Hand-over after the visit to the perimeter security team.

They patrol long fences and open yards on foot and miss things at night. They need a folding quadcopter drone with a stabilised camera, carried in a patrol car and flown by one guard. We expect 60 a year.

What they asked for:
- 1.1 hours in the air with a 125 g camera head. Take-off mass with that head: 2,525 g.
- They plan their charging on 250 W in flight. Their chargers are for 21.6 V nominal lithium-ion packs and give 3 A.
- Later camera heads may weigh 250 g and must hold at 2 g.
- Wide and close colour views, a 640 by 512 thermal picture, and distance to 1,000 m.
- The camera must pan 250 degrees to each side of straight ahead, tilt from 25 degrees above the horizon to 100 below it, and stay level in a 40 degree bank.
- Packed, it goes into a case 700 by 350 by 150 mm inside. Loose pieces may lie beside it.
- Unfolding, packing and changing the battery take no tools.
- It lands on short grass, so the camera must stay 50 mm clear of flat ground.
- Rain, dust and air up to 45 C. Their tender says IP67 for the aircraft.

Money: build cost below 6,500 euros with the camera. Tooling for the first year may not pass 5,000 euros in all, as the order could stop after 60.

They repair in their own workshop, so a motor or its electronics should come off without sending the aircraft back.

---

**What the brief adds up to**

At 2,525 g each rotor lifts 6.2 N in hover. I size arms and motors for 20 N each, about three times that, for gusts and climbs. Flying 1.1 h at 250 W takes 275 Wh. A 250 g head at 2 g pulls 5 N on the nose.

**1. Energy before everything else**

21.6 V fixes six cells in series. With 3.5 Ah 18650 cells, four in parallel give 24 × 3.6 × 3.5 = 302 Wh and weigh 24 × 48 = 1,152 g. Three in parallel save 288 g, and hover power then falls to about 250 × (2,237/2,525)^1.5 = 208 W, but 227 Wh lasts only 1.09 h with the cells empty. Five in parallel add 288 g. I take four.

**2. Large, slow rotors**

Ideal hover power falls as diameter grows. Blades of 195 mm on pivots 18 mm from the axis sweep 426 mm. Motors stand 780 mm apart diagonally, and neighbouring discs clear each other by at least 100 mm. A 381 mm rotor would need 12 per cent more ideal power.

The motor is a 4006 outrunner of 380 rpm/V. It gives 60/(2π × 380) = 0.025 N m/A, so its 18 A peak gives 0.45 N m, against about 0.15 in hover and a rating of 0.3. It drives the hub directly; a reducer would only add mass. Two 4 × 9 × 4 bearings carry the shaft.

**3. Arms that fold back in plan**

Fixed arms don't fit the case. Arms folding down would hang some 300 mm in a 150 mm case. So each arm turns rearward on a vertical pin, the front pair outside the rear pair, and lift doesn't act in the folding direction.

The 16 × 14 mm carbon tube sees 20 N × 262.5 mm at the sleeve's mouth: 5,250 N mm / 166 mm³ = 32 MPa. At 100 GPa it bends 0.9 mm. A 12 × 10 tube would bend 2.5 times as far, and the supply plug, 10.2 × 5.2 mm, couldn't enter its end.

**4. A metal plate above, the nylon tub below**

The rear arm brings 20 × 0.3075 = 6.2 N m to its posts. A 1.5 mm 7075 X plate above and 2 mm phenolic gussets below stand 34 mm apart, so each takes about 180 N. One lower plate joining the gussets would have to pass through the sealed tub. So the tub itself carries the lower force across, stiffened by two bulkheads. The X plate lies in 0.5 mm of elastic polyurethane, because aluminium and nylon grow differently with heat.

**5. A latch without play**

Each 7075 sleeve butts against its block and is drawn there by an over-centre lever. The bowed 301 stainless link is the spring: 2,950 N/mm × 0.14 mm, about 400 N. Passing centre adds 6 × (1 − cos 10°) = 0.09 mm. An eccentric catch pin takes up 0.4 mm of tolerance or wear either way. At half the block's 17 mm height, 400 N holds 3.4 N m of the 6.1 that full thrust brings. Whether the pivot pin and its bushes can carry the rest must be worked out before release; whether the joint stays shut then needs a load test.

**6. Speed controllers at the motors**

In the sealed fuselage, four controllers would leave about 8 W of heat in hover, at 3 per cent loss. In the motor mounts, a bent 5052 cover in the rotor's wash cools each one, and an arm carries only plus, minus and a signal pair. These wind through the tube in five turns of 36 mm pitch and 4.6 mm radius, which stores 50 mm of slack for folding and for drawing the controller out.

**7. Two long legs, two stubs**

Front legs reach 128.5 mm below their mounts and rear stubs 41 mm. The aircraft rests 9 degrees nose-up with the camera about 70 mm clear. With legs on it is 193 mm high, too tall for the case, so they screw off by hand. A folding leg would be handier, but needs another hinge and lock.

**8. A camera that turns past its own stop**

Three hollow-shaft motors drive yaw, roll and pitch directly, each on two bearings. A fixed pair of yaw lugs would stop short of 180 degrees each way; a loose ring between them gives 282.

| Axis | Needed, reaching 100°/s in 0.1 s | Rated |
|---|---|---|
| Yaw | 140 g at 40 mm, and 3 mm off balance in a 40 degree bank: 0.0066 N m | 0.03 |
| Roll | 120 g at 25 mm, and 3 mm off balance: 0.0048 N m | 0.012 |
| Pitch | 100 g at 20 mm, and 3 mm off balance: 0.0036 N m | 0.012 |

The catalogue torques are doubtful. Half would still do, but the bought motors must be measured. Four silicone dampers of 0.7 N/mm put the gimbal, estimated at 160 g, near 21 Hz, below the rotors' 50.

**9. Where the water stops**

The fuselage has a foam gasket squeezed from 2 to 1.3 mm, O-rings at its screws, rubber round the arms' wires, and breathing vents. The pack stays open between its cell holders: closing it with 1.2 mm nylon would add about 36 g, before any seals. Rain on live cells can start a fire, so the holders must get this wall, with seals and vents for a failing cell's gas. Half the cells blow off into each side shell, so each shell needs a vent, whose size and opening pressure have to be worked out; the cells' heat then needs a test. Motors, plugs and gimbal are open too, a loss against IP67 that I put to the buyer.

**10. What 5,000 euros of tooling allows**

There are 26 different nylon shapes. Even at 2,000 euros a mould, three would break the budget. All are sintered from PA12 powder, which also gives ducts and undercuts freely; the five outer fuselage and nose pieces are painted to close their pores, and the closed pack's outer pieces must be too.

**Making**

- Milled 7075: hinge blocks, levers, hubs. Sleeves are turned, then milled.
- Milled 6061: yoke bar and camera shell.
- Laser-cut: X plate, motor plates, covers, links, cell strips, seals, pads.
- Routed phenolic: gussets, keepers, pack hangers.
- Turned: posts, spacers, catch pins, bushes, studs.
- Bought: cells, carbon tubes, blades, motors, controllers, radio, receiver, camera modules, connectors and screws.

**Assembly**

1. Fit inserts, seals, boards and radio in the tub; add gussets, studs and pack latch.
2. Build each hinge, arm and mount, and stand it on its gusset.
3. Draw in the wires; fit controller, motor, cover and leg.
4. Close the canopy, then bond and screw down the X plate.
5. Fit the nose, whose connector mates as it is set down.
6. Weld and close the pack, and slide it onto its studs.
7. Hang the gimbal, close the nose, and fit the propellers last.

**Service**

- Battery: unplug it, lift the latch's tab, slide the pack 8.4 mm back and lower it.
- Motor: leg or stub off, cover off, plug out, then four screws from below.
- Controller: with the motor off, it comes out through the mount's open end on its slack wires.

**Check against the brief**

| Target | Verdict |
|---|---|
| 2,525 g | Missed: estimated at 2.83 kg with the pack closed, to be weighed, with some 160 g of it in the gimbal, which misses the 125 g head by 35. Cells and motors alone are 1,444 g. Fewer cells would miss the 1.1 h, so I ask the buyer: may 2.83 kg, with this gimbal, and 255 W stand? |
| 250 W | Missed by 5 W on paper, to be tested. At 2.83 kg ideal power is 124 W; at half overall efficiency, with radio and encoder, about 255 W |
| 1.1 h | To be tested: 302/255 = 1.2 h to empty, a reserve of 7 per cent. Thin air at 45 C takes 5 per cent more power, and the flight board lands the aircraft at 3.2 V a cell, before they are empty. That may use up the reserve, so the test must be flown hot and timed to that voltage. If it falls short, cells of more than 3.5 Ah must go in |
| 21.6 V, 3 A charging | Voltage met, 3 A not shown: the protection board's fused charge switch is rated just 3 A, so a board with a higher rating must be chosen. The charge has an XT30 of its own, good for 15 A, beside the balance socket. That one's pins are rated 3 A, which would leave no margin against overheating; it takes seven thin cores from the protection board, as a charger that balances must sense both ends of the pack there too |
| 250 g head at 2 g | To be tested: 1.25 N on each damper |
| Views and range | Met by the modules bought: wide and telephoto cameras, to be ordered in colour, thermal 640 × 512, rangefinder 1,200 m |
| Pan, tilt | Met: 280 each way, though the pack hides the horizon aft; 40 up and 110 down with the aircraft level |
| 40 degree bank | Met: the roll axis is tilted 30 degrees, so looking ahead the roll must turn 48, as sin 48° × cos 30° = sin 40°; turning 45 would keep it level only to 38. Its stops stand at 50, since the controller keeps 2 degrees off them. Tilting 40 up holds the horizon on the low side, where 30 would lose it beyond a 30 degree bank. The yaw housing's rear edge is cut back, so that the yoke clears it by 0.9 mm at full roll |
| Case | Met: 591 long, under 280 wide, 111 high, legs off. Folded arms lie loose, so the case must hold them |
| No tools | Met: the arms' levers and the pack's latch are worked by hand, and the legs screw on and off by hand |
| 50 mm clearance | Met: about 70 with the camera level, and over 50 however it is turned |
| IP67 | Missed for the aircraft; the fuselage and the closed pack are to be tested. Would the tender take motors, plugs and gimbal tested only against rain and dust? |
| 45 C | To be tested. At full load the power board's gimbal converter passes 36 W inside the sealed fuselage. Its loss and the radio's 5 W warm the air there, and how far has to be worked out first |
| Workshop repair | Met for motor and controller |
| 6,500 euros | Not costed; bought modules and tubes serve it, but the parts list must be priced before release |
| Tooling 5,000 euros | Not costed; printing and laser cutting serve it, but jigs and bending tools have yet to be quoted |

**Open points**

The model below doesn't have these yet:

- Closed pack: no release without it.
- Protection board with a charge switch rated above 3 A.

The buyer's two answers are needed before the first order.

design.py (build123d, millimetres) builds the pieces and their assembly, and ends with product, the parts list, where each made piece names the folder of its shop programs. Its other words: bodies: what moves as one, the first standing still; joins: how the copies of a body hold; joints: a tree, each at 0 in the pose drawn; stops: copies that meet at the end of a range; followers: pushed along until they touch; cables: drawn only; order: each copy with the way it comes from, and how far; show: about six seconds of the product at work; yearly: how many are made in a year; spec: the ratings, loads, sizes and flows of such a product; drives: what moves each axis; tools: tool points with their payload; balances: it walks, flies, swims or balances. Part 1 of 5:

FILE: design.py
"""Folding long-endurance surveillance quadcopter. The nose points to -y, the left side to +x."""

import functools
import math

from build123d import *


# ---------------------------------------------------------------- Sizes
# Heights over the front soles
ARM_Z = 146.5
BELLY_Z = 125
PACK_Z = 82.5

# Arms: the middle between a hinge's two outer posts, the angle from abeam, the length from there to the rotor
FRONT_ROOT, FRONT_SWEEP, FRONT_REACH = (79, -81), -41, 280
REAR_ROOT, REAR_SWEEP, REAR_REACH = (58, 54.5), 43, 307.5
TUBE_D, TUBE_BORE = 16, 14
BOND, PRINT_BOND, PIN_BOND = 0.1, 0.3, 0.03  # play of a bonded seat: machined, printed, and round a pin or bush
ELASTIC_BOND, BOND_MARGIN = 0.5, 1  # polyurethane or foam tape, where a long stiff piece lies on nylon and the two grow apart with heat; it ends so far inside the deck's and the plate's edges

# Fuselage; heights over its belly
WALL = 1.6
HULL_W, HULL_FRONT, HULL_TAIL, FLARE = 77, -110, 172, 3
SEAM, ROOF, DECK, RAMP, ROOF_EDGE = 28, 32, 36.5, 11, 1.2
RIM_W, RIM_H, LIP_W, LIP_H = 4.4, 2.6, 1.2, 1.5
GROOVE_IN, GROOVE_W, GROOVE_DEEP, GASKET_W, GASKET_T = 1, 2.6, 1.3, 2, 2  # closed-cell foam, squeezed 35 per cent
CANOPY_SCREWS = [(x, y) for y in (-84, -2, 60, 147) for x in (27.5, -27.5)]
COLUMN_D, COLUMN_H, COLUMN_SEAT = 8.4, 25, 4
COLUMN_HOLE = 3.1  # ISO 273 coarse, as tub and canopy shrink apart over their length
O_RING, O_RING_SEAT = (3, 1.5), (6.4, 1.15)  # bore and cord; width and depth of its seat on each column
EAR_X, EAR_T, EAR_R, EAR_BOSS = 47, 2.5, 5, 4
FRONT_EAR_YS, REAR_EAR_YS = (-68.5, -17), (23.5, 74.5)
LUG_Y, LUG_BOSS_H, EAR_HOLE_YS = 126, 4, (85.5, 106.5)
BULKHEAD_YS, BULKHEAD = (26, -26), [(0, 7), (13, 7), (31, 24), (35.5, 24), (37.5, 0)]
SEAL_FOOT, SEAL_TOP, SEAL_H, SEAL_T, SEAL_SUNK = 28, 18, 18, 2, 0.6
SEAL_WIRES, SEAL_GRIP = [(2.2, 0, 13.4), (2.2, 0, 10.2), (1.8, 2.7, 11.8)], 0.82  # each wire and its place in the seal; the share of its size that its hole has
SEAL_WINDOW, SEAL_WINDOW_UP = (11, 6.4), 11.8
SOCKET_SEAL_W, SOCKET_SEAL_LIP = 3, 0.45
VENT_Y, VENT_HOLE, VENT_D, VENT_T = 50, 4, 10, 0.3
CHIMNEY_D, CHIMNEY_BORE, CHIMNEY_GAP = 8, 4.6, 1.4  # the barometer's own room under the flight board
SEAL_PLACES = ((-36, 4), (41.5, 8.5))  # y and height of the lower edge
ANTENNA, ANTENNA_H, ANTENNA_LEAD_Y, ANTENNA_SCREW_X = (36, 7, 4.5), 32.3, -10, 14.5
DECK_PLUG, DECK_PLUG_H, DECK_PLUG_Y = (15, 5), 7, -50

# Nose carrier; heights over the deck
NOSE_W, NOSE_H, NOSE_TIP, NOSE_SHOULDER = 73, 13, -199.5, -190
NOSE_APEX, NOSE_RAKE, NOSE_STEP, NOSE_HOLE = -24.6, 3.4, 1.5, (33, 8)
NOSE_SCREWS = [(x, y) for y in (-70.5, -96) for x in (30.5, -30.5)]
NOSE_SEAT = 6
WINDOW_W, WINDOW_REAR, WINDOW_BOW, WINDOW_FRONT = 48, -112, 6, -137
HATCH_W, HATCH_H, HATCH_FRONT, HATCH_BOW = 49, 4, -95.5, 2.5
HATCH_SCREWS, HATCH_SEAT = [(0, -40), (16.5, -72), (-16.5, -72)], 2.5
CAP_H, CAP_REAR, TONGUE_W = 5.5, -138, 36
CAP_SCREWS, CAP_SEAT = [(30.5, -186), (-30.5, -186)], 8.5
CAP_HOOK_XS, CAP_HOOK_W, CAP_HOOK, CAP_HOOK_T = (14, -14), 8, 1.5, 1.6
BAY_FLOOR, BAY_WALL, NECK_SLOT = 3, 2, 33
TUNNEL_SIZE, TUNNEL_H, TUNNEL = (5, 7.8), 6.9, [(13, -86), (28.7, -114), (28.7, -143)]  # plugs pass through it
TUNNEL_LEADS, TUNNEL_SEAL_T, TUNNEL_SQUEEZE = ((2.4, 1.5), (1.6, -1.7)), 4, 0.6  # each lead and its height over the middle

# Frame plates
X_PLATE_T, X_PLATE_UP = 1.5, BELLY_Z + DECK + ELASTIC_BOND - ARM_Z  # its underside over the arm axis; it is bonded on the deck in polyurethane, whose line the spacers set
X_REAR_APEX, X_FRONT_APEX, X_WAIST, X_KINK, X_TIP_R = 23.5, -24, (27, -2.5), 39.5, 4.2
GUSSET_T, GUSSET_R = 2, 5
KEEPER_R, KEEPER_BOW, KEEPER_W = 3, 4, 4.5

# Arm hinge: x along the arm, y toward the latch, z up or down from the arm axis
POST_Y, POST_BACK = 7.75, 24
POSTS = [(0, -POST_Y), (0, POST_Y), (-POST_BACK, POST_Y)]
POST_D, POST_SHANK = 5.5, 4
POST_SHANK_PLAY, POST_TAPPED, POST_DRILLED = 0.04, 6.5, 8
BLOCK_H, BOSS_R, BUTT, RAIL_H, RECESS_R = 17, 3.5, 3.7, 5.2, 2.5
PIN_X, PIN_D, PIN_L = 7.2, 3, 16
PIVOT, CATCH = (PIN_X, -POST_Y), (PIN_X, POST_Y)
LUG_H, FORK_H, FORK_END, FORK_R = 8, 9.1, 16, 3
BUSH_D, BUSH_FLANGE, BUSH_L = 4.5, (6.8, 0.5), 3.5
BUSH_BORE, BUSH_SEAT, PIN_SEAT = PIN_D + 0.03, BUSH_D - PIN_BOND, PIN_D + PIN_BOND  # bonded, as a press fit would crack the thin 7075 eyes
WIRE_BORE, WIRE_BORE_Y, WIRE_WINDOW, WIRE_WINDOW_H = 6.8, -0.7, -4, 7
GUIDE_WALL, GUIDE_XS, SHOE_R, SHOE_ARC = 0.8, (-20, 6.5), 5.5, (-55, 85)
SLEEVE_D, SLEEVE_SHOULDER, SLEEVE_END, SOCKET_START, SLEEVE_BORE = 18, 13, 45, 22, 8
LINER_BORE, LINER_XS = 5.8, (15.5, 30)
TUBE_PIN_D, TUBE_PIN_IN, SLEEVE_PIN_L, MOUNT_PIN_L = 2, 4, 6, 10  # a pin near each end of the tube sets the rotor upright
LATCH_ROOM, DIMPLE = (21, 2.1), (13, 21, 3.5, 6)  # the room's end and floor; the dimple's two ends, inner edge and floor
LINK_T, LINK_SLOT, LINK_SLOT_Y, LINK_EYE_R, LINK_GAP = 2, 2.2, 3.8, 2.8, 0.3
LINK_WS, LINK_CROOK_R, LINK_LEAN = (3.6, 4.4), 4.5, 15  # its bow widens toward the crook, so that it is evenly stressed
LEVER_H, LEVER_PIN_D, LEVER_SLOT_END, LEVER_HORN, LEVER_HEEL = 8, 2.5, 20, 3, (18, 23.5)
LINK_PIVOT, LINK_EYE = POST_SHANK, LEVER_PIN_D + 0.03
TOGGLE, TOGGLE_PAST = 6, 10  # the lever's pin lies so far from the catch pin, and so many degrees past centre
TOGGLE_BITE = 0.24  # the link is drawn unstretched: shutting it takes up 0.07 of play, bends the pins by 0.03, and stretches it by 0.14
CATCH_D, CATCH_NECK_D, CATCH_NECK_L, CATCH_THROW = 3.5, 2.5, 8.6, 0.4
CATCH_KEY, CATCH_KEY_DEEP, CATCH_DRILLED = 2, 2, 2.6  # its hexagon socket
CATCH_SEAT = CATCH_D + PIN_BOND

# Motor mount: x outboard from the rotor axis, z from the arm axis
POD_D, POD_TOP, POD_BOTTOM, POD_MOUTH, POD_MOUTH_D = 33, 12, -18, -21, 21
BOX_W, BOX_END, BOX_KNEE, BOX_SLANT, BOX_BLEND, MOUTH_BLEND = 22, 26, -11.5, 30, 8, 6
TUBE_STOP, LEG_INSERT_L, LEG_BOLT_SEAT, LEG_BOSS_H = 10, 7, 4, 8.5
COVER_T, COVER_BEND, COVER_LEG, COVER_SCREW_AT, LAMP_SLOT = 1.5, 3, 10.5, 7, (6, 1.5, 0.8)
ESC, ESC_Z, ESC_ROOM, ESC_ROOM_X = (14, 19), 0.7, (18, 19.8), 14.5
ESC_PAD, ESC_PAD_Y, ESC_PAD_SQUEEZE, ESC_CHIP_H = (12, 8, 1.5), -5.2, 0.4, 3.8
ESC_X = BOX_END - COVER_T - ESC_PAD[2] + ESC_PAD_SQUEEZE - ESC_CHIP_H
SUPPLY_AT, SUPPLY_SOCKET_L, CAPACITOR_H = (0, -0.4), 7.5, 2.5  # an upright XT30 socket on the controller's back
SIGNAL_AT, SIGNAL_SOCKET, SIGNAL_PLUG, SIGNAL_MATED = (0, -5.6), (5.75, 4.25, 4.05), (3.75, 4.15), 7.3  # JST GH, two ways
PHASE_PLUG, PHASE_SOCKET_YS, PHASE_NOSE, PHASE_UP, PHASE_YS = (12, 3.2, 4.5), (1.1, 4.8), 3.2, 2.7, (-3.5, 0, 3.5)  # the motor's plug, its socket and its three leads
ANCHOR_END, ANCHOR_FINGER, TIE_X, TIE, TIE_HEAD = -5.5, 3, -1.5, (2.5, 1), (5, 3.6, 4.7)  # the wires' anchor, and its cable tie
HELIX_START, HELIX_PITCH, HELIX_TURNS, HELIX_R = 50, 36, 5, 4.6  # of the wires in each tube
MOTOR_PLATE_T, MOTOR_PLATE_BORE, PLATE_SCREWS = 3, 14, [(x, y) for x in (3.5, -3.5) for y in (11.8, -11.8)]
PLATE_SLEEVE_D, PLATE_SLEEVE_BORE, PLATE_SLEEVE_L, PLATE_SLEEVE_FLANGE = 3.8, 2.7, 5.5, (5.6, 1)
SPIGOT_BORE, SPIGOT_H = 9, 2  # centres the motor's plate
COLLAR_D, COLLAR_H, COLLAR_FLOOR = 33, 13.5, 2.5
STUB_H, STUB_NECK, STUB_D = 41, 14, (18, 17)
FOOT_D, FOOT_H, SOLE_D, SOLE_T = 19, 16, 25, 2

# Rotor motor, 4006 class; heights over its base
MOTOR_D, MOTOR_H, MOTOR_BASE_T, MOTOR_PCD, SHAFT_D = 46, 21.5, 3.5, 25, 4
RING_Z, RING_WALL, SPOKES, BELL_HUB_D = (7.5, 14.8), 1.2, 5, 17
BASE_FLUTES, LEAD_SLEEVE, LEAD_SLEEVE_XS, LEAD_SLEEVE_Z = (8, 2.5), (10, 3), (12.2, 17.5), 4.7  # the flutes' number and size; the sleeve round the three leads
STATOR_D, STATOR_Z, SLOTS, POLES, MOTOR_TUBE_D = 40, (8, 14), 18, 24, 12
MOTOR_BEARING, MOTOR_BEARING_ZS = (4, 9, 4), (0.5, 13)

# Propeller; heights over the motor's seat
HUB_R, HUB_SCREW_R, HUB_END_D, HUB_BOSS_D = 18, 6, 11, 9
HUB_T, HUB_BOSS, HUB_CAP_T, HUB_CAP_BOSS = 2.5, 3.7, 1.5, 2.5
HUB_CAP_COUNTERBORE, HUB_CAP_NOTCH = 6.2, 2
BLADE_ROOT_D, BLADE_ROOT_T, BLADE_BUSH_D = 11, 4.4, 4
BLADE_WASHER, BLADE_SCREW_HOLE, HUB_PILOT = (4.3, 9, 0.8), 3.1, SHAFT_D + 0.03
WAVE_T, WAVE_H = 0.2, 0.6  # the wave washer stands 0.95 high when free, and presses with 30 N here
HUB_WAIST, HUB_CAP_WAIST = 11.5, 2
BLADE_H = HUB_BOSS + BLADE_WASHER[2] + BLADE_ROOT_T / 2
HUB_CAP_H = 2 * BLADE_H - HUB_BOSS + WAVE_H
# From the pivot: station, leading edge (y, z), trailing edge (y, z), thickness
BLADE_ROWS = [(3, 4, 0, -4, 0, 3.8), (9, 5, 0.2, -4.5, -0.2, 3.8), (16, 8.5, 1.4, -6.5, -1.5, 3.5), (24, 13, 2.8, -12, -4.2, 3.2), (33, 16.5, 3.8, -18.5, -6.8, 3),
              (45, 18.7, 4.2, -23, -8, 2.8), (60, 19, 4.2, -23.5, -7.5, 2.6), (80, 17.3, 3.6, -21.7, -5.9, 2.3), (103, 15, 2.9, -19.3, -4.4, 2.1), (125, 13, 2.3, -17.3, -3.3, 1.9),
              (146, 11.2, 1.8, -15.5, -2.4, 1.7), (164, 9.5, 1.4, -14, -1.9, 1.4), (177, 7.3, 1.1, -12.6, -1.5, 1.2), (186, 4, 0.8, -11.5, -1, 1), (192, -1.5, 0.3, -10.3, -0.7, 0.8), (195, -6.5, -0.1, -9.3, -0.4, 0.5)]
FOLDS, LINK_SWINGS, LEVER_BACK, LEVER_OPEN, BLADE_SWING = (135.5, 59.5), (67.5, 126), -69.5, 83, (140, 143.5)  # degrees; front and rear, or backward and forward
LINKS_STOWED, REAR_STOWED, BLADES_INWARD = (22, 80), 54, 10  # the links, the rear arms and their blades, as they are packed
LET_GO = (8, 40)  # link and lever turn together about the catch pin up to here, where the saddle leaves it
ROTOR_TURN = (49, -45, -48, 43)

# Battery, 6S4P; heights over its underside
CELL_D, CELL_L, CELL_PITCH, CELLS_IN_ROW, CELL_POCKET = 18.55, 65, 19.7, 12, 18.9  # 18650 cell, at its largest
FIRST_CELL, TOP_ROW = -99, 28
LOW_ROW = TOP_ROW - CELL_PITCH * math.sin(math.radians(60))
PACK_W, PACK_H, PACK_END, PACK_BEVEL = 84, 39, 147, 2.5
PACK_SIDE = [(-106, PACK_H, 6), (-113, 31, 7), (-97, 0, 12), (135, 0, 10), (PACK_END, 25.5, 7), (142, PACK_H, 5)]
HOLDER_X, HOLDER_T = 28.5, 3.5
STRIP_T, STRIP_R, STRIP_INNER, STRIP_TONGUE, STRIP_SLIT = 0.3, 5, 7, 4, 0.6  # a strip reaches so far outside its cells' axes, and so far toward the other row
BARRIER_T, PAD_T, PAD_W, PAD_SQUEEZE = 0.5, 1.5, 4, 0.4
BARRIER_X = CELL_L / 2 + STRIP_T + BARRIER_T  # its outer face
PACK_CAP_Y, PACK_CAP_FOOT, PACK_CAP_SCREWS = 127.5, 5, [(140, 24.5), (131.5, 34)]
PACK_PEG_H, PACK_PEG_D, PACK_PEG_HOLE, PACK_PEG_FLOAT = 2.8, 2, 2.2, 0.8  # the front peg places a shell; the rear one floats so far either way in a slot
BALANCE_SOCKET, BALANCE_H, BALANCE_PITCH = (20, 6), 25, 2.5  # JST XH
BALANCE_RECESS, BALANCE_RIM = (24.5, 8.5, 1.5), 1.2
BALANCE_PORT, BALANCE_PORT_D, INSULATOR_T = (132.3, 26.3), 7, 0.2
CHARGE_SOCKET_X = -16.5  # an upright XT30 beside the balance socket
TAPS = [(55.5, 23), (68.5, 23), (29, 23), (-50, 19.5), (39, 16), (78, 16), (66, 16)]  # one at each step of the pack's voltage, from plus down
CHARGE_D, CHARGE_YS, CHARGE_HS = 1.6, (113, 117), (31.3, 14)  # 20 AWG, and its joints on the plus and the minus strip
PROTECTOR, PROTECTOR_AT = (100, 14), (10, 19.6)
PROTECTOR_BACK = WALL + ELASTIC_BOND - PACK_W / 2  # it is stuck to the shell's wall with foam tape
HANGER_YS, STUD_PITCH, HANGER_T, HANGER_SCREW_X, HANGER_SLIDE, HOOK = (-47, 106.5), 21, 2, 36.8, 8.4, (-3.5, 7.25)
STUD_HEAD, STUD_NECK, STUD_STEP, STUD_GAP, STUD_L, STUD_LEAD = 8.2, 4.2, 1.1, HANGER_T + 0.4, 5.3, (1, 0.8)
HOOK_PLAY, HANGER_PAD = 0.25, (30, 4.4, 2)
HANGER_TAIL = 23
LEAF_W, LEAF_T, LEAF_GAP, LEAF_PRELOAD = 13, 0.5, 1, 1.5  # the pack's latch: its gap behind the hanger, and the degrees that it is bent further than it sits
LEAF_ROOT, LEAF_KNEE, LEAF_TIP, LEAF_BEND, LEAF_SUNK, LEAF_SCREW_XS, LEAF_HOLE = -13, 10, 49.5, 2.5, 0.6, (5, -8.5), 2.7
LEAD_D, LEAD_X, LEAD_HS = 4.5, 37.1, (24.9, 19.3)  # 12 AWG in silicone
FUSE_AT, FUSE_TAB, FUSE_TAB_UP, FUSE_BODY, FUSE_BARREL = (68.5, 22.3), (7, 6), 2, (12, 7, 5), 6
MINUS_YS, MINUS_H = (73, 83), 15.3  # the minus lead's joint

# Boards; heights over the belly
BOARD_T = 1.6
POWER_H, POWER_FRONT, POWER_STEP, POWER_REAR, POWER_W = 6, 88, 116, 167, (58, 46)
POWER_SCREWS = [(25, 111), (-25, 111), (19, 155.5), (-19, 155.5)]
SIGNAL_PORT, PAYLOAD_PORT = (0, 104.5), (0, 111.3)
PLUG_GRIP = 0.04
# Right-angle XT sockets: body, pitch of the legs, their distance from the mouth, and their holes
XT60, XT60_END = dict(w=15.6, h=8.2, l=18, pitch=7.2, back=16.4, hole=2.7), 175
XT30, XT30_END, XT30_XS = dict(w=10.2, h=5.2, l=12.5, pitch=5, back=11, hole=1.9), POWER_FRONT - 1, (7.2, -7.2, 21.6, -21.6)
XT60_H = POWER_H + BOARD_T + XT60["h"] / 2
FLIGHT_W, FLIGHT_PATTERN, FLIGHT_POST_H, GROMMET_H, GROMMET_NECK = 44, 30.5, 10, 6, 4.3  # 30.5 mm stack pattern
FLIGHT_H = FLIGHT_POST_H + (GROMMET_H - BOARD_T) / 2
FLIGHT_SCREWS = [(x * FLIGHT_PATTERN / 2, y * FLIGHT_PATTERN / 2) for x in (1, -1) for y in (1, -1)]
FLIGHT_PORTS = dict(power=(0, 17.5), radio=(0, -17.5), gnss=(-17.8, -4.85), gimbal=(17.8, -5), left=(17.8, 6.5), right=(-17.8, 6.5))
RADIO, RADIO_FAN, RADIO_Y, RADIO_H = (44, 44, 12), (25, 6), -80, 7.5
RADIO_SCREWS = [(x, y) for x in (19, -19) for y in (19, -19)]
GNSS_W, GNSS_Y, GNSS_H, GNSS_SCREWS = 25, -73, 7.2, [(10, 10), (-10, -10)]  # over the deck
COMPASS, COMPASS_H, COMPASS_SLOT_H, COMPASS_WAY = (12, 7), 7.4, 3, [(-14, -85.5), (-30, -113.5)]  # a blind slot opposite the tunnel

# Gimbal
HEAD_Y, HEAD_Z, YAW_Y, YAW_Z, ROLL_TILT = -172, 108.5, -165, 148.5, 30
LOOK_DOWN = 7
YAW_MOTOR = dict(d=26, h=10, plate=2.4, screw=2, pitch=0.4, base_pcd=19, bell_pcd=12, bearing=(7, 11, 2.5), bore=5.8)
TILT_MOTOR = dict(d=18.4, h=8, plate=1.8, screw=1.6, pitch=0.35, base_pcd=13, bell_pcd=10, bearing=(5, 8, 2), bore=3.8)
YAW_TRAVEL, ROLL_TRAVEL, PITCH_TRAVEL = 282, 50, (-42, 112)  # to the stops, which each axis homes on; the controller keeps 2 degrees off them
YAW_RISE, YAW_SPIGOT_R, YAW_COLLAR, YAW_LINER_BORE = 3.2, 8.2, (9.3, 2), 4  # the yaw motor stands on a spigot, which carries the stop ring
YAW_RING_T, YAW_LUG, YAW_LUG_R, YAW_SHIFT = 1, 34, 11.2, 2  # the lugs are so many degrees wide, and pass each other at this radius
STOP_R, STOP_W, STOP_GROOVE, STOP_ARC, ROLL_STOP_DEEP = 10.2, 1.3, 2, 14, 1.4  # lugs and grooves of roll and pitch; the lugs stand just outside the motors' bores
COIL_TURNS, COIL_LOW = 4, 17.7  # the leads' service coil over the yaw motor
YAW_SEAT, TILT_SEAT, AIR_GAP = 1.8, 1.4, 0.5  # wall under the motor screws' heads; gap between links
LEAD_WINDOW = (3.2, 7.5)  # for a motor's leads: width, and reach from the axis
YAW_CUP_D, YAW_CUP_H, YAW_RIBS = 30, 20, (2.5, 5, 7.5, 10)
YAW_TAIL, YAW_TAIL_H = 16, 9.4
YAW_TAIL_LOW = 2.9  # the underside of the tail and of the housing's rear, which the yoke passes under at full roll
BASE_T, DAMPER_GAP, DAMPER_NECK, DAMPER_D, DAMPER_BALL, DAMPER_WALL = 1.5, 4, 4, 7, 9, 0.6
DAMPERS = [(x, y) for x in (21.5, -21.5) for y in (15, -15)]
CONTROLLER_W, CONTROLLER_H, CONTROLLER_SCREWS = 31, 25, [(12.5, 12.5), (-12.5, -12.5)]
CUP_D, CUP_BORE, YAW_ARM_W, YAW_ARM_T, ROLL_END = 22, 19, 14, 5, 53
BAR_FRONT, BAR_BACK, BAR_H, BAR_SCREW_Z, BAR_GROOVE = 29.5, 35.5, 13, 3.7, (2.5, 3)
BAR_T, BAR_BORE, BAR_THROAT, BAR_COUNTERBORE, BAR_TAPPED = BAR_BACK - BAR_FRONT, 5, 4.2, 3.3, 5
ROLL_CAP_BORE, ROLL_CAP_ARM_L, ROLL_CAP_CATCH, BARB, PRY_NOTCH = 17.6, 6, 4.1, 0.5, (4, 1)
HEAD_W, YOKE_W, PITCH_SUNK = 52, 70, 2
YOKE_COUNTERBORE, YOKE_WAY = 4.4, 1.7  # DIN 974 for M2, and the cable's way between the two counterbores
IDLER_BEARING, TRUNNION_D, TRUNNION_THROAT, TRUNNION_BORE, TRUNNION_L = (12, 18, 4), 14, 13.2, 9.5, 3.1  # bearing 6701
TRUNNION_SEAT, TRUNNION_JOURNAL, MOTOR_PILOT = TRUNNION_D - PIN_BOND, IDLER_BEARING[0] + 0.01, TILT_MOTOR["d"] + 0.05
# The head's sections: distance ahead of the pitch axis, width, height
HEAD_ROWS = [(20, 49, 39), (11, HEAD_W, 46)]
HEAD_FACE, HEAD_SPLIT, HEAD_BACK, HEAD_WALL, BEZEL_T = HEAD_ROWS[0][0], HEAD_ROWS[1][0], -21.5, 1.2, 5
HEAD_TAPER, HEAD_TAPER_ANGLE = 4, 30  # the same all round
HEAD_KNEE = HEAD_BACK + HEAD_TAPER / math.tan(math.radians(HEAD_TAPER_ANGLE))
# Its room, from the mouth inward: floor, width, height and corner radius
HEAD_POCKETS = [(HEAD_KNEE, 2 * (HEAD_W / 2 - PITCH_SUNK - TILT_SEAT), HEAD_ROWS[1][2] - 2 * HEAD_WALL, 5.5), (-17.4, 44, 40, 5), (HEAD_BACK + HEAD_WALL, 40.6, 36.6, 4.5)]
HEAD_GROOVES, HEAD_GROOVE_YS, HEAD_GROOVE = [4.2 * (k - 2.5) for k in range(6)], (-7.5, 8), (2, 0.4)
WIDE_AT, ZOOM_AT, THERMAL_AT, RANGER_AT = (-13, 8.7), (9.2, 8.7), (-13, -8.7), (8.7, -8.7)
PORT_D, PANE, PANE_AT, PANE_T, THERMAL_PANE_D, RANGER_PITCH = 16, (23, 15), (8.2, 8.7), 1, 12, 7.6
WIDE_D, ZOOM_D, THERMAL_D, RANGER_D, MODULE_BACK = 12, 14, 13, 7.6, -7  # lens barrels
MODULE_BODIES = {WIDE_AT: ((15, 15), (5.7, -5.7)), ZOOM_AT: ((18, 16), (7.2, 6.2)), THERMAL_AT: ((16, 16), (6.2, 6.2)), RANGER_AT: ((16, 16), (6, 0))}  # size, and one of two screws
SENSOR_PLATE_T, SENSOR_TONGUE, MODULE_TAPPED = 1.5, 24, 3.5
MODULE_FRONT = HEAD_SPLIT - SENSOR_PLATE_T
BEZEL_SCREWS, CAMERA_BOARD, CAMERA_CHIP, CAMERA_SCREWS = [(-2.4, 15), (-2.4, -15)], (38, 26), (13, 1.6), [(14, 0), (-14, 0)]
HEAT_PAD_T = 0.5
CAMERA_BOARD_Z = HEAD_BACK + HEAD_WALL + HEAT_PAD_T + CAMERA_CHIP[1]

# Fasteners
CAP_HEADS = {1.6: (3, 1.5), 2: (3.8, 1.5), 2.5: (4.5, 2), 3: (5.5, 2.5)}  # ISO 4762: head and key
BUTTON_HEADS = {2.5: (4.7, 1.4, 1.5), 3: (5.7, 1.65, 2)}  # ISO 7380: head, height and key
CLEAR = {1.6: 1.8, 2: 2.4, 2.2: 2.5, 2.5: 2.9, 3: 3.4, 5: 5.5}
PILOT = 1.7  # for 2.2 mm tapping screws
WASHER_T = 0.5
SUNK_HEAD = 2.24  # ISO 10642, in diameters
HEX_HEAD = (8, 3.5)  # ISO 4017 M5: across flats, and height
CUT, KEEP = Mode.SUBTRACT, Mode.INTERSECT


# ---------------------------------------------------------------- Sketches and features that many pieces use
def polar(radius, angle, about=(0, 0)):
    return about[0] + radius * math.cos(math.radians(angle)), about[1] + radius * math.sin(math.radians(angle))


def square_on(pcd):
    """Four holes on a circle, between the axes."""
    return [polar(pcd / 2, 45 + 90 * k) for k in range(4)]


def both_sides(half):
    """The corners of an outline that is symmetric about x = 0, from those of one half."""
    return half + [(-c[0], *c[1:]) for c in half[::-1] if c[0]]


def outline(corners, grow=0.0):
    """A face through corners (x, y) or (x, y, radius), grown or shrunk all round."""
    with BuildSketch() as face:
        Polygon(*[c[:2] for c in corners], align=None)
        for x, y, *radius in corners:
            if radius:
                fillet(face.vertices().sort_by_distance((x, y, 0))[0], radius[0])
        if grow:
            offset(amount=grow, kind=Kind.ARC if grow > 0 else Kind.INTERSECTION)
    return face.sketch


def oblong(x0, x1, y0, y1, radius=0.0):
    return outline([(x, y, radius)[:3 if radius else 2] for x, y in ((x0, y0), (x1, y0), (x1, y1), (x0, y1))])


def centred(width, height, at=(0, 0), radius=0.0):
    return oblong(at[0] - width / 2, at[0] + width / 2, at[1] - height / 2, at[1] + height / 2, radius)


def slot(a, b, width):
    with BuildSketch() as face:
        SlotCenterPoint(((a[0] + b[0]) / 2, (a[1] + b[1]) / 2), b, width)
    return face.sketch


def band(outer, inner):
    with BuildSketch() as face:
        add(outer)
        add(inner, mode=CUT)
    return face.sketch


def sector(inner, outer, middle, width):
    """So many degrees of a ring, about a direction."""
    with BuildSketch() as face:
        Circle(outer)
        Circle(inner, mode=CUT)
        add(outline([(0, 0)] + [polar(3 * outer, middle + share * width) for share in (-0.5, 0, 0.5)]), mode=KEEP)
    return face.sketch


def arc_slot(radius, middle, arc, width):
    with BuildSketch() as face:
        with BuildLine():
            path = CenterArc((0, 0), radius, middle - arc / 2, arc)
        SlotArc(path, width)
    return face.sketch


def slab(sketch, low, high, plane=Plane.XY, mode=Mode.ADD):
    """Extrudes a sketch between two heights over a plane."""
    extrude(plane.offset(low) * sketch, high - low, dir=plane.z_dir, mode=mode)


def bosses(spots, d, low, high, plane=Plane.XY, mode=Mode.ADD):
    with BuildSketch() as circles:
        with Locations(*spots):
            Circle(d / 2)
    slab(circles.sketch, low, high, plane, mode)


def holes(spots, d, low, high, plane=Plane.XY):
    bosses(spots, d, low, high, plane, CUT)


def blend(sections, plane=Plane.XY, mode=Mode.ADD):
    """Lofts straight from each (height, sketch) to the next."""
    for pair in zip(sections, sections[1:]):
        loft([plane.offset(height) * sketch for height, sketch in pair], ruled=True, mode=mode)


def spun(corners, plane=Plane.XY, mode=Mode.ADD):
    """Revolves corners (radius, height) about a plane's normal."""
    revolve(plane * (Plane.XZ * outline(corners)), Axis(plane.origin, plane.z_dir), mode=mode)


def sleeve_section(bore, outside, low, high, edge=0.2):
    """The section of a ring with its outer edges broken."""
    return [(bore / 2, low), (outside / 2 - edge, low), (outside / 2, low + edge), (outside / 2, high - edge), (outside / 2 - edge, high), (bore / 2, high)]


def countersink(d, deep, plane):
    """A clearance hole for a countersunk screw, down from a plane."""
    head, shank = SUNK_HEAD * d / 2, CLEAR[d] / 2
    spun([(0, 0), (head, 0), (shank, shank - head), (shank, -deep), (0, -deep)], plane, CUT)


def hexagon(across_flats):
    return outline([polar(across_flats / math.sqrt(3), 60 * k) for k in range(6)])


ORIGIN = [(0, 0)]


# ---------------------------------------------------------------- Where things lie
ARMS = [(root, sweep, reach, side) for root, sweep, reach in ((FRONT_ROOT, FRONT_SWEEP, FRONT_REACH), (REAR_ROOT, REAR_SWEEP, REAR_REACH)) for side in (1, -1)]


def arm_frame(root, sweep, side, up):
    along = polar(1, sweep)
    return Plane((side * root[0], root[1], ARM_Z), x_dir=(side * along[0], along[1], 0), z_dir=(0, 0, up)).location


def point(frame, x=0.0, y=0.0, z=0.0):
    return (frame * Pos(x, y, z)).position


def plan_point(frame, x, y):
    return tuple(point(frame, x, y))[:2]


HINGES = [arm_frame(root, sweep, side, -side) for root, sweep, reach, side in ARMS]  # the left hinges are the right ones turned over
TUBES = [arm_frame(root, sweep, side, 1) for root, sweep, reach, side in ARMS]
PODS = [frame * Pos(arm[2], 0, 0) for frame, arm in zip(TUBES, ARMS)]
MOTORS = [pod * Pos(0, 0, POD_TOP) for pod in PODS]
BELLS = [Pos(motor.position) * Rot(0, 0, turn) for motor, turn in zip(MOTORS, ROTOR_TURN)]
HUBS = [bell * Pos(0, 0, MOTOR_H) for bell in BELLS]
BLADE_PIVOTS = [hub * Rot(0, 0, turn) * Pos(HUB_R, 0, 0) for hub in HUBS for turn in (0, 180)]
POST_SPOTS = [plan_point(hinge, *post) for hinge in HINGES for post in POSTS]
GUSSET_TOP = BELLY_Z + EAR_T + GUSSET_T
POST_FOOT, POST_LENGTH = ARM_Z - BLOCK_H / 2 - GUSSET_TOP, ARM_Z + X_PLATE_UP - GUSSET_TOP - 0.2  # it ends short, so that its screw clamps spacer and block
EAR_SCREWS = [(x, y) for y in FRONT_EAR_YS + REAR_EAR_YS for x in (EAR_X, -EAR_X)]
STUDS = [(x, y + step * STUD_PITCH / 2) for y in HANGER_YS for step in (-1, 1) for x in (EAR_X, -EAR_X)]
EAR_LUGS = [(EAR_X, LUG_Y), (-EAR_X, LUG_Y)]
CELLS = [(FIRST_CELL + (k + shift) * CELL_PITCH, h) for k in range(CELLS_IN_ROW) for shift, h in ((0, TOP_ROW), (0.5, LOW_ROW))]
# In series, four at a time: forward along the top row and back along the lower one, so that the two runs cancel each other's field
SERIES = CELLS[::2][::-1] + CELLS[1::2]
PACK_PEGS = [(CELLS[k][0] + CELL_PITCH / 2, PACK_PEG_H) for k in (1, -3)]
HANGER_SCREWS = [(math.copysign(HANGER_SCREW_X, x), y) for x, y in STUDS]
SPARE_INSERTS = [(x, y - 2 * STUD_PITCH) for x, y in HANGER_SCREWS]  # a second place for the hangers, which trims the aircraft
CATCH_NECK = polar(CATCH_THROW, 90, CATCH)
LEVER_AT = polar(TOGGLE, -TOGGLE_PAST, CATCH_NECK)
SADDLE = polar(TOGGLE + TOGGLE_BITE, 180 - TOGGLE_PAST, LEVER_AT)
SLEEVE_PIN_X, MOUNT_PIN_X = SOCKET_START + TUBE_PIN_IN, TUBE_STOP - TUBE_PIN_IN
SUPPLY_Z, SUPPLY_BACK = ESC_Z + SUPPLY_AT[1], ESC_X - SUPPLY_SOCKET_L - 1.4 * XT30["h"]  # the supply plug's height in the pod, and its back
TIED_WIRES = [(-XT30["pitch"] / 2, SUPPLY_Z), (XT30["pitch"] / 2, SUPPLY_Z), (0, SUPPLY_Z - 2.1)]  # plus, minus and signal, round the anchor's neck
COVER_SEAT = Plane(Plane.XZ.from_local_coords(polar(COVER_SCREW_AT, 180 + BOX_SLANT, (BOX_END, BOX_KNEE))), x_dir=(0, 1, 0), z_dir=Plane.XZ.from_local_coords(polar(1, BOX_SLANT - 90)))
LEAF_Y = HANGER_YS[1] + HANGER_TAIL + LEAF_GAP  # its front edge
LEAF_SCREWS = [(x, LEAF_Y + LEAF_W / 2) for x in LEAF_SCREW_XS]
LEAF_SLOPE = math.degrees(math.atan2(BELLY_Z + LEAF_SUNK - LEAF_T - PACK_Z - PACK_H, PACK_W / 2 - PACK_BEVEL - LEAF_KNEE))  # down to the edge of the pack's shell
XT60_LEGS = [(side * XT60["pitch"] / 2, XT60_END - XT60["back"]) for side in (1, -1)]
XT30_LEGS = [(x + side * XT30["pitch"] / 2, XT30_END + XT30["back"]) for x in XT30_XS for side in (1, -1)]
COMPASS_SEAT = Plane((*COMPASS_WAY[1], COMPASS_H), x_dir=Vector(COMPASS_WAY[0]) - Vector(COMPASS_WAY[1]), z_dir=(0, 0, 1))  # the slot's end, its x toward the mouth
HULL = Pos(0, 0, BELLY_Z)
NOSE = Pos(0, 0, BELLY_Z + DECK)
PACK = Pos(0, 0, PACK_Z)
YAW = Pos(0, YAW_Y, YAW_Z)
HEAD = Pos(0, HEAD_Y, HEAD_Z)
CAMERA = HEAD * Rot(LOOK_DOWN, 0, 0)
YOKE = HEAD * Rot(ROLL_TILT, 0, 0)  # y along the roll axis
ROLL_PLANE = Plane((0, 0, 0), x_dir=(1, 0, 0), z_dir=(0, *polar(1, ROLL_TILT)))
YOKE_X, PITCH_X = HEAD_W / 2 + AIR_GAP, HEAD_W / 2 - PITCH_SUNK
ROLL_BASE, PITCH_BASE = BAR_BACK + TILT_MOTOR["h"], PITCH_X + TILT_MOTOR["h"]


def flank(side, y, height):
    """A plane on the fuselage's leaning side, its normal outward and its y upward."""
    return Plane((side * (HULL_W / 2 - FLARE * height / DECK), y, height), x_dir=(0, side, 0), z_dir=(side * DECK, 0, FLARE))


SEALS = [flank(side, y, height).offset(-SEAL_SUNK) for y, height in SEAL_PLACES for side in (1, -1)]
ANTENNAS = [flank(side, 0, ANTENNA_H) for side in (1, -1)]
TAIL_WALL = Plane((0, HULL_TAIL - FLARE * XT60_H / DECK - WALL, XT60_H), x_dir=(1, 0, 0), z_dir=(0, -DECK, -FLARE))  # its inner face


# ---------------------------------------------------------------- Fuselage
@functools.cache
def hull_plan(height, inset=0.0):
    half, tail = HULL_W / 2 - FLARE * height / DECK, HULL_TAIL - FLARE * height / DECK
    return outline(both_sides([(half - 5, HULL_FRONT), (half, HULL_FRONT + 5), (half, tail - 6.5, 7), (16, tail, 30)]), -inset)


def seal_outline(grow=0.0):
    return outline(both_sides([(SEAL_FOOT / 2, 0, 2), (SEAL_TOP / 2, SEAL_H, 4)]), grow)


def make_tub():
    """The avionics bay, with ears for gussets and battery along its lower edges."""
    rim = SEAM - RIM_H
    with BuildPart() as tub:
        blend([(0, hull_plan(0)), (SEAM, hull_plan(SEAM))])
        blend([(WALL, hull_plan(WALL, WALL)), (rim, hull_plan(rim, WALL))], mode=CUT)
        slab(hull_plan(SEAM, RIM_W), rim - 1, SEAM, mode=CUT)
        # Columns for the canopy's screws
        bosses(CANOPY_SCREWS, COLUMN_D, 0, COLUMN_H)
        for x, y in CANOPY_SCREWS:
            slab(centred(5, WALL, (x + math.copysign(5.8, x), y)), 0, COLUMN_H - 1)
        holes(CANOPY_SCREWS, 5.2, 0, COLUMN_H - COLUMN_SEAT)
        holes(CANOPY_SCREWS, COLUMN_HOLE, 0, SEAM)
        holes(CANOPY_SCREWS, O_RING_SEAT[0], COLUMN_H - O_RING_SEAT[1], COLUMN_H)
        slab(band(hull_plan(SEAM, GROOVE_IN), hull_plan(SEAM, GROOVE_IN + GROOVE_W)), SEAM - GROOVE_DEEP, SEAM, mode=CUT)
        # Bulkheads that carry the arms' moments across the hull
        for y in BULKHEAD_YS:
            slab(outline(both_sides(BULKHEAD)), -y - WALL / 2, -y + WALL / 2, Plane.XZ)
        # Ears
        for side in (1, -1):
            root, edge = side * (HULL_W / 2 - 1), side * (EAR_X + EAR_R)
            for first, last, lead, run_out in ((*FRONT_EAR_YS, 6, 4), (REAR_EAR_YS[0], REAR_EAR_YS[0], 6, 0), (REAR_EAR_YS[1], LUG_Y, 0, 6)):
                slab(outline([(root, first - EAR_R - lead), (edge, first - EAR_R, 4), (edge, last + EAR_R, 4), (root, last + EAR_R + run_out)]), 0, EAR_T)
        bosses(EAR_SCREWS, 7, -EAR_BOSS, 0)
        bosses(EAR_LUGS, 8, 0, LUG_BOSS_H)
        holes(EAR_SCREWS + EAR_LUGS, 3.5, -EAR_BOSS, LUG_BOSS_H)
        holes([(x, y) for x in (EAR_X, -EAR_X) for y in EAR_HOLE_YS], 2, 0, EAR_T)
        holes(STUDS, CLEAR[2.5], 0, EAR_T)
        # Seats and windows of the wire seals
        for seat in SEALS:
            slab(seal_outline(0.2), 0, SEAL_T, seat, CUT)
            slab(centred(*SEAL_WINDOW, (0, SEAL_WINDOW_UP), 2), -3, 0, seat, CUT)
        # The hull's vent, and the barometer's chimney with a vent of its own
        holes([(0, VENT_Y)], VENT_HOLE, 0, WALL)
        spun([(0, 0), (VENT_D / 2 + 1, 0), (VENT_D / 2 + 1, WALL + VENT_T), (CHIMNEY_D / 2, WALL + VENT_T), (CHIMNEY_D / 2, FLIGHT_H - CHIMNEY_GAP), (0, FLIGHT_H - CHIMNEY_GAP)])
        holes(ORIGIN, CHIMNEY_BORE, 0, FLIGHT_H)
        holes(ORIGIN, VENT_D + PRINT_BOND, 0, VENT_T)
        # Seat of the pack's latch
        seat = [(LEAF_ROOT, LEAF_Y), (LEAF_KNEE + 9, LEAF_Y), (LEAF_KNEE + 9, LEAF_Y + LEAF_W), (LEAF_ROOT, LEAF_Y + LEAF_W)]
        slab(outline(seat, WALL), 0, 2 * WALL)
        bosses(LEAF_SCREWS, 7, 0, POWER_H - 0.3)
        slab(outline(seat, 0.3), 0, LEAF_SUNK, mode=CUT)
        holes(LEAF_SCREWS, 3.5, 0, LEAF_SUNK + 4.2)
        # Posts for the boards and the radio
        bosses(POWER_SCREWS, 6.5, 0, POWER_H)
        holes(POWER_SCREWS, 3.5, POWER_H - 5, POWER_H)
        bosses(FLIGHT_SCREWS, 7, 0, FLIGHT_POST_H)
        holes(FLIGHT_SCREWS, 4, FLIGHT_POST_H - 5.5, FLIGHT_POST_H)
        radio_posts = [(x, y + RADIO_Y) for x, y in RADIO_SCREWS]
        bosses(radio_posts, 5.5, 0, RADIO_H)
        holes(radio_posts, PILOT, 1, RADIO_H)
        # The battery socket's window in the tail
        slab(centred(XT60["w"] + 0.6, XT60["h"] + 0.6, (0, XT60_H)), -XT60_END, -POWER_REAR, Plane.XZ, CUT)
    return tub.part

def canopy_form(inset):
    """The canopy's outer body, or its room: a flat deck under X plate and nose, and a V-shaped ramp down to the rear roof."""
    slope = math.tan(math.radians(39))
    ramps = [outline(both_sides([(50, HULL_TAIL + 5), (50, apex + 50 * slope), (0, apex, 9)])) for apex in (X_REAR_APEX + RAMP - inset / 2, X_REAR_APEX - inset / 2)]
    with BuildPart() as form:
        blend([(SEAM, hull_plan(SEAM, inset)), (DECK - inset, hull_plan(DECK - inset, inset))])
        blend([(ROOF - inset, ramps[0]), (DECK + 0.5 - inset, ramps[1])], mode=CUT)
    return form.part


def deck_plug_seat(low, high):
    """A collar in which one half of the connector between hull and nose is potted"""
    slab(centred(*[size + 2.4 for size in DECK_PLUG], (0, DECK_PLUG_Y), 1), low, high)
    slab(centred(*[size + PRINT_BOND for size in DECK_PLUG], (0, DECK_PLUG_Y)), low, high, mode=CUT)


def make_canopy():
    lip_out = RIM_W + 0.2
    with BuildPart() as canopy:
        add(canopy_form(0))
        fillet([edge for edge in canopy.edges().filter_by_position(Axis.Z, ROOF - 0.01, ROOF + 0.01) if edge.center().Y > X_REAR_APEX + HULL_W], ROOF_EDGE)
        add(canopy_form(WALL), mode=CUT)
        # Sealing flange and locating lip
        slab(band(hull_plan(SEAM, 1), hull_plan(SEAM, lip_out + LIP_W)), SEAM, ROOF - 1)
        slab(band(hull_plan(SEAM, lip_out), hull_plan(SEAM, lip_out + LIP_W)), SEAM - LIP_H, SEAM)
        for x, y in CANOPY_SCREWS:
            bosses([(x, y)], 7.5, COLUMN_H, (ROOF if y > X_REAR_APEX else DECK) - 0.6)
        holes(CANOPY_SCREWS, 3.5, COLUMN_H, COLUMN_H + 5)
        bosses(NOSE_SCREWS, 7.5, SEAM + 1, DECK - 0.6)
        holes(NOSE_SCREWS, 4, DECK - 5.5, DECK)
        deck_plug_seat(DECK - 5, DECK)
        holes([(ANTENNA_LEAD_Y, ANTENNA_H)], 2.5, -HULL_W, HULL_W, Plane.YZ)
    return canopy.part


def make_canopy_gasket():
    inset = GROOVE_IN + (GROOVE_W - GASKET_W) / 2
    with BuildPart() as gasket:
        slab(band(hull_plan(SEAM, inset), hull_plan(SEAM, inset + GASKET_W)), 0, GASKET_T)
    return gasket.part


def make_wire_seal():
    with BuildPart() as seal:
        slab(seal_outline(), 0, SEAL_T)
        for wire, *spot in SEAL_WIRES:
            holes([tuple(spot)], round(SEAL_GRIP * wire, 1), 0, SEAL_T)
    return seal.part


def make_socket_seal():
    """Is stuck inside the tail; its lip grips the battery socket."""
    sizes = XT60["w"], XT60["h"]
    with BuildPart() as seal:
        slab(centred(*[size + 2 * SOCKET_SEAL_W for size in sizes], radius=1.5), 0, SEAL_T)
        slab(centred(*[size - 2 * SOCKET_SEAL_LIP for size in sizes]), 0, SEAL_T, mode=CUT)
    return seal.part


def make_vent():
    with BuildPart() as vent:
        bosses(ORIGIN, VENT_D, 0, VENT_T)
    return vent.part


def make_deck_socket():
    with BuildPart() as socket:
        slab(centred(*DECK_PLUG), -DECK_PLUG_H, 0)
        slab(keyed(DECK_PLUG[0] - 1.6, DECK_PLUG[1] - 1.6), -4, 0, mode=CUT)
    return socket.part


def make_deck_plug():
    """Finds its socket as the nose is set on the deck."""
    tongue = [size - 1.6 - PIN_BOND for size in DECK_PLUG]
    with BuildPart() as plug:
        slab(centred(*DECK_PLUG), 0, DECK_PLUG_H)
        slab(keyed(*tongue), -3.6, 0)
        chamfer(plug.edges().group_by(Axis.Z)[0], 0.5)
    return plug.part


def nose_front(rear):
    """The nose's plan, from the corners of one half of its rear end."""
    return both_sides([(TONGUE_W / 2, NOSE_TIP, 20), (NOSE_W / 2, NOSE_SHOULDER, 7), *rear])


def nose_plan(apex):
    """The middle of its rear face, under the hatch, stands proud of the shoulders."""
    step = HATCH_W / 2
    return outline(nose_front([(NOSE_W / 2, apex - NOSE_STEP - NOSE_W / 2, 1.5), (step, apex - NOSE_STEP - step), (step, apex - step), (0, apex, 8)]))


def hatch_plan(rake=0.0, inset=0.0):
    apex = NOSE_APEX - NOSE_RAKE - rake
    return outline(both_sides([(0, HATCH_FRONT + HATCH_BOW, 60), (HATCH_W / 2, HATCH_FRONT, 4.6), (HATCH_W / 2, apex - HATCH_W / 2, 6), (0, apex, 8)]), -inset)


def cap_plan(inset=0.0):
    return outline(nose_front([(NOSE_W / 2, CAP_REAR, 5)]), -inset)


def make_nose_carrier():
    """Holds the satellite receiver at its root, and reaches past a window to the bay that the gimbal hangs in."""
    dampers, receiver = [(x, y + YAW_Y) for x, y in DAMPERS], [(x, y + GNSS_Y) for x, y in GNSS_SCREWS]
    with BuildPart() as nose:
        blend([(0, nose_plan(NOSE_APEX)), (NOSE_H, nose_plan(NOSE_APEX - NOSE_RAKE))])
        slab(outline(both_sides([(WINDOW_W / 2, WINDOW_FRONT, 3), (WINDOW_W / 2, WINDOW_REAR, 4), (0, WINDOW_REAR + WINDOW_BOW + 1.5, 55)])), 0, NOSE_H, mode=CUT)
        holes(NOSE_SCREWS, CLEAR[3], 0, NOSE_H)
        holes(NOSE_SCREWS, 6, NOSE_SEAT, NOSE_H)
        x, height = NOSE_HOLE
        for side in (1, -1):
            holes(ORIGIN, 3.4, -3.5, 2, Plane((side * x, NOSE_APEX - NOSE_STEP - NOSE_RAKE * height / NOSE_H - x, height), z_dir=(side, 1, 0)))
        # Receiver's room
        slab(hatch_plan(inset=RIM_W), WALL, NOSE_H, mode=CUT)
        for low in (0, NOSE_H - GROOVE_DEEP):  # one gasket bears on the deck, and one on the hatch
            slab(band(hatch_plan(inset=GROOVE_IN), hatch_plan(inset=GROOVE_IN + GROOVE_W)), low, low + GROOVE_DEEP, mode=CUT)
        bosses(HATCH_SCREWS, 7.6, 0, HATCH_SEAT + 3)
        holes(HATCH_SCREWS, 4.4, 0, HATCH_SEAT)
        holes(HATCH_SCREWS, CLEAR[2], 0, NOSE_H)
        bosses(receiver, 5, 0, GNSS_H)
        holes(receiver, PILOT, 1, GNSS_H)
        deck_plug_seat(0, 3)
        slab(oblong(0, math.dist(*COMPASS_WAY), *[side * (COMPASS[1] + PRINT_BOND) / 2 for side in (-1, 1)]), 0, COMPASS_SLOT_H, COMPASS_SEAT, CUT)
        # Gimbal's bay
        slab(cap_plan(BAY_WALL), BAY_FLOOR, NOSE_H, mode=CUT)
        slab(slot((0, NOSE_TIP), (0, YAW_Y + YAW_TAIL / 2), NECK_SLOT), 0, NOSE_H, mode=CUT)
        slab(oblong(-TONGUE_W / 2 - 0.2, TONGUE_W / 2 + 0.2, NOSE_TIP - 1, NOSE_TIP + 3.2), 0, NOSE_H, mode=CUT)
        holes(dampers, DAMPER_NECK, 0, BAY_FLOOR)
        holes(dampers, DAMPER_D + 0.4, 0, BAY_FLOOR - BASE_T)
        bosses(CAP_SCREWS, 7, 0, CAP_SEAT)
        holes(CAP_SCREWS, 4.4, 0, CAP_SEAT - 3)
        holes(CAP_SCREWS, CLEAR[2], 0, CAP_SEAT)
        for x in CAP_HOOK_XS:
            slab(centred(CAP_HOOK_W + 0.6, 2 * CAP_HOOK + 0.4, (x, CAP_REAR - BAY_WALL)), NOSE_H - 2 * CAP_HOOK_T - 0.4, NOSE_H - CAP_HOOK_T, mode=CUT)
        for a, b in zip(TUNNEL, TUNNEL[1:]):
            slab(slot(a, b, TUNNEL_SIZE[0]), TUNNEL_H - TUNNEL_SIZE[1] / 2, TUNNEL_H + TUNNEL_SIZE[1] / 2, mode=CUT)
    return nose.part


def make_tunnel_seal():
    """Is slit, laid round the gimbal's two leads, and squeezed into the tunnel's mouth."""
    with BuildPart() as seal:
        slab(centred(*[size + TUNNEL_SQUEEZE for size in TUNNEL_SIZE], radius=0.3), 0, TUNNEL_SEAL_T)
        for lead, rise in TUNNEL_LEADS:
            holes([(0, rise)], round(SEAL_GRIP * lead, 1), 0, TUNNEL_SEAL_T)
            slab(oblong(0, TUNNEL_SIZE[0], rise - 0.15, rise + 0.15), 0, TUNNEL_SEAL_T, mode=CUT)
    return seal.part


def make_hatch():
    with BuildPart() as hatch:
        blend([(0, hatch_plan()), (HATCH_H - 1, hatch_plan(0.8)), (HATCH_H, hatch_plan(1, 0.8))])
        slab(hatch_plan(inset=RIM_W), 0, HATCH_H - WALL, mode=CUT)
        # Posts that locate it in the receiver's room and take its screws
        foot = HATCH_SEAT + 3 - NOSE_H
        bosses(HATCH_SCREWS, 6, foot, HATCH_H - 1)
        holes(HATCH_SCREWS, 3, foot, foot + 4.5)
    return hatch.part


def make_hatch_gasket():
    inset = GROOVE_IN + (GROOVE_W - GASKET_W) / 2
    with BuildPart() as gasket:
        slab(band(hatch_plan(inset=inset), hatch_plan(inset=inset + GASKET_W)), 0, GASKET_T)
    return gasket.part


def make_nose_cap():
    """Closes the gimbal's bay; its tongue fills the notch that the gimbal comes in by."""
    foot = CAP_SEAT - NOSE_H
    with BuildPart() as cap:
        slab(cap_plan(), 0, CAP_H)
        fillet(cap.edges().group_by(Axis.Z)[-1], 2)
        slab(cap_plan(BAY_WALL), 0, CAP_H - WALL, mode=CUT)
        with BuildSketch() as tongue:
            add(cap_plan())
            add(oblong(-TONGUE_W / 2, TONGUE_W / 2, NOSE_TIP - 1, NOSE_TIP + 3), mode=KEEP)
        slab(tongue.sketch, -NOSE_H, 0)
        # Hooks under the bay's rear wall, and posts for its screws
        wall, low = CAP_REAR - BAY_WALL - 0.2, -2 * CAP_HOOK_T
        for x in CAP_HOOK_XS:
            hook = [(wall - 2, low), (wall + CAP_HOOK, low), (wall + CAP_HOOK, -CAP_HOOK_T - 0.4), (wall + 0.7, -CAP_HOOK_T), (wall, -CAP_HOOK_T), (wall, 0), (wall + 1, 0), (wall + 1, CAP_H - 1.5), (wall - 2, CAP_H - 1.5)]
            slab(outline(hook), x - CAP_HOOK_W / 2, x + CAP_HOOK_W / 2, Plane.YZ)
        bosses(CAP_SCREWS, 4.8, foot, CAP_H - 1)
        holes(CAP_SCREWS, PILOT, foot, foot + 7.5)
    return cap.part


# ---------------------------------------------------------------- Frame plates
def x_plate_plan(inset=0.0):
    tip = POST_Y + X_TIP_R
    front, rear = HINGES[0], HINGES[2]
    half = [(0, X_FRONT_APEX, 8), (X_KINK, X_FRONT_APEX - X_KINK, 30), (*plan_point(front, X_TIP_R, tip), X_TIP_R), (*plan_point(front, X_TIP_R, -tip), X_TIP_R),
            (*X_WAIST, 10), (*plan_point(rear, X_TIP_R, tip), X_TIP_R), (*plan_point(rear, X_TIP_R, -tip), X_TIP_R), (0, X_REAR_APEX, 9)]
    return outline(both_sides(half), -inset)


def make_x_plate():  # aluminium, as stiff as carbon laminate
    with BuildPart() as plate:
        slab(x_plate_plan(), 0, X_PLATE_T)
        holes(POST_SPOTS, CLEAR[2.5], 0, X_PLATE_T)
    return plate.part


def make_deck_bond():
    """The X plate's adhesive, as it is cured; it fills whatever gap the prints leave."""
    with BuildPart() as bond:
        slab(x_plate_plan(BOND_MARGIN), 0, ELASTIC_BOND)
        slab(hull_plan(DECK, BOND_MARGIN), 0, ELASTIC_BOND, mode=KEEP)
    return bond.part


def gusset(corners, spots):
    with BuildPart() as plate:
        slab(outline(corners, GUSSET_R), -GUSSET_T / 2, GUSSET_T / 2)
        holes(corners + spots, CLEAR[2.5], -GUSSET_T / 2, GUSSET_T / 2)
    return plate.part


def make_front_gusset():
    outer, latch, inner = POST_SPOTS[0:3]
    return gusset([(EAR_X, FRONT_EAR_YS[0]), latch, outer, (EAR_X, FRONT_EAR_YS[1])], [inner, STUDS[0], STUDS[2]])


def make_rear_gusset():
    outer, latch, inner = POST_SPOTS[6:9]
    return gusset([(EAR_X, REAR_EAR_YS[0]), latch, (EAR_X, REAR_EAR_YS[1]), inner], [outer])


def make_keeper():
    """A bowed plate that spreads the pull of two battery studs over the rear ear."""
    half = STUD_PITCH / 2
    with BuildSketch() as plan:
        with BuildLine():
            bow = ThreePointArc((0, -half), (-KEEPER_BOW, 0), (0, half))
        SlotArc(bow, KEEPER_W)
        with Locations((0, half), (0, -half)):
            Circle(KEEPER_R)
        fillet([v for v in plan.vertices() if abs(v.Y) < half], 3)
    with BuildPart() as keeper:
        slab(plan.sketch, 0, GUSSET_T)
        holes([(0, half), (0, -half)], CLEAR[2.5], 0, GUSSET_T)
    return keeper.part


# ---------------------------------------------------------------- Arm hinge
def block_plan(lug):
    """Only the half of the butt face that lies far from the pivot bears."""
    with BuildSketch() as plan:
        add(outline(POSTS, BOSS_R))
        add(outline([(0, -POST_Y), (BOSS_R, -POST_Y), (BUTT, 0), (BUTT, POST_Y + BOSS_R), (0, POST_Y + BOSS_R)]))
        if lug:
            add(slot(POSTS[0], PIVOT, 2 * BOSS_R))
            fillet(plan.vertices().sort_by_distance((BUTT, BOSS_R - POST_Y, 0))[0], RECESS_R)
    return plan.sketch


def block_recess():
    """The flank between the two latch-side posts is cut back, above and below the link's rails."""
    return oblong(BOSS_R - POST_BACK, -BOSS_R, POST_Y + 0.5, POST_Y + 12, RECESS_R)


def make_hinge_block():
    half = BLOCK_H / 2
    with BuildPart() as block:
        slab(block_plan(False), -half, half)
        slab(block_plan(True), -LUG_H / 2, LUG_H / 2)
        for side in (1, -1):
            slab(block_recess(), *sorted((side * RAIL_H / 2, side * half)), mode=CUT)
        slab(oblong(-POST_BACK - 5, 5, LINK_SLOT_Y, 15), -LINK_SLOT / 2, LINK_SLOT / 2, mode=CUT)
        holes(POSTS, POST_SHANK, -half, half)
        holes([PIVOT], BUSH_D, -half, half)
        holes([(WIRE_BORE_Y, 0)], WIRE_BORE, WIRE_WINDOW - 5, 12, Plane.YZ)
        slab(slot((-POST_BACK - 8, 0), (WIRE_WINDOW - WIRE_WINDOW_H / 2, 0), WIRE_WINDOW_H), -WIRE_BORE_Y - WIRE_WINDOW_H / 2, 15, Plane.XZ, CUT)
    return block.part


def sleeve_root_plan():
    with BuildSketch() as plan:
        add(slot(PIVOT, CATCH, 2 * BOSS_R))
        add(oblong(PIN_X, SLEEVE_SHOULDER + 3, -SLEEVE_D / 2, SLEEVE_D / 2))
        fillet([v for v in plan.vertices() if abs(abs(v.Y) - SLEEVE_D / 2) < 0.01 and v.X < SLEEVE_SHOULDER], RECESS_R)
    return plan.sketch
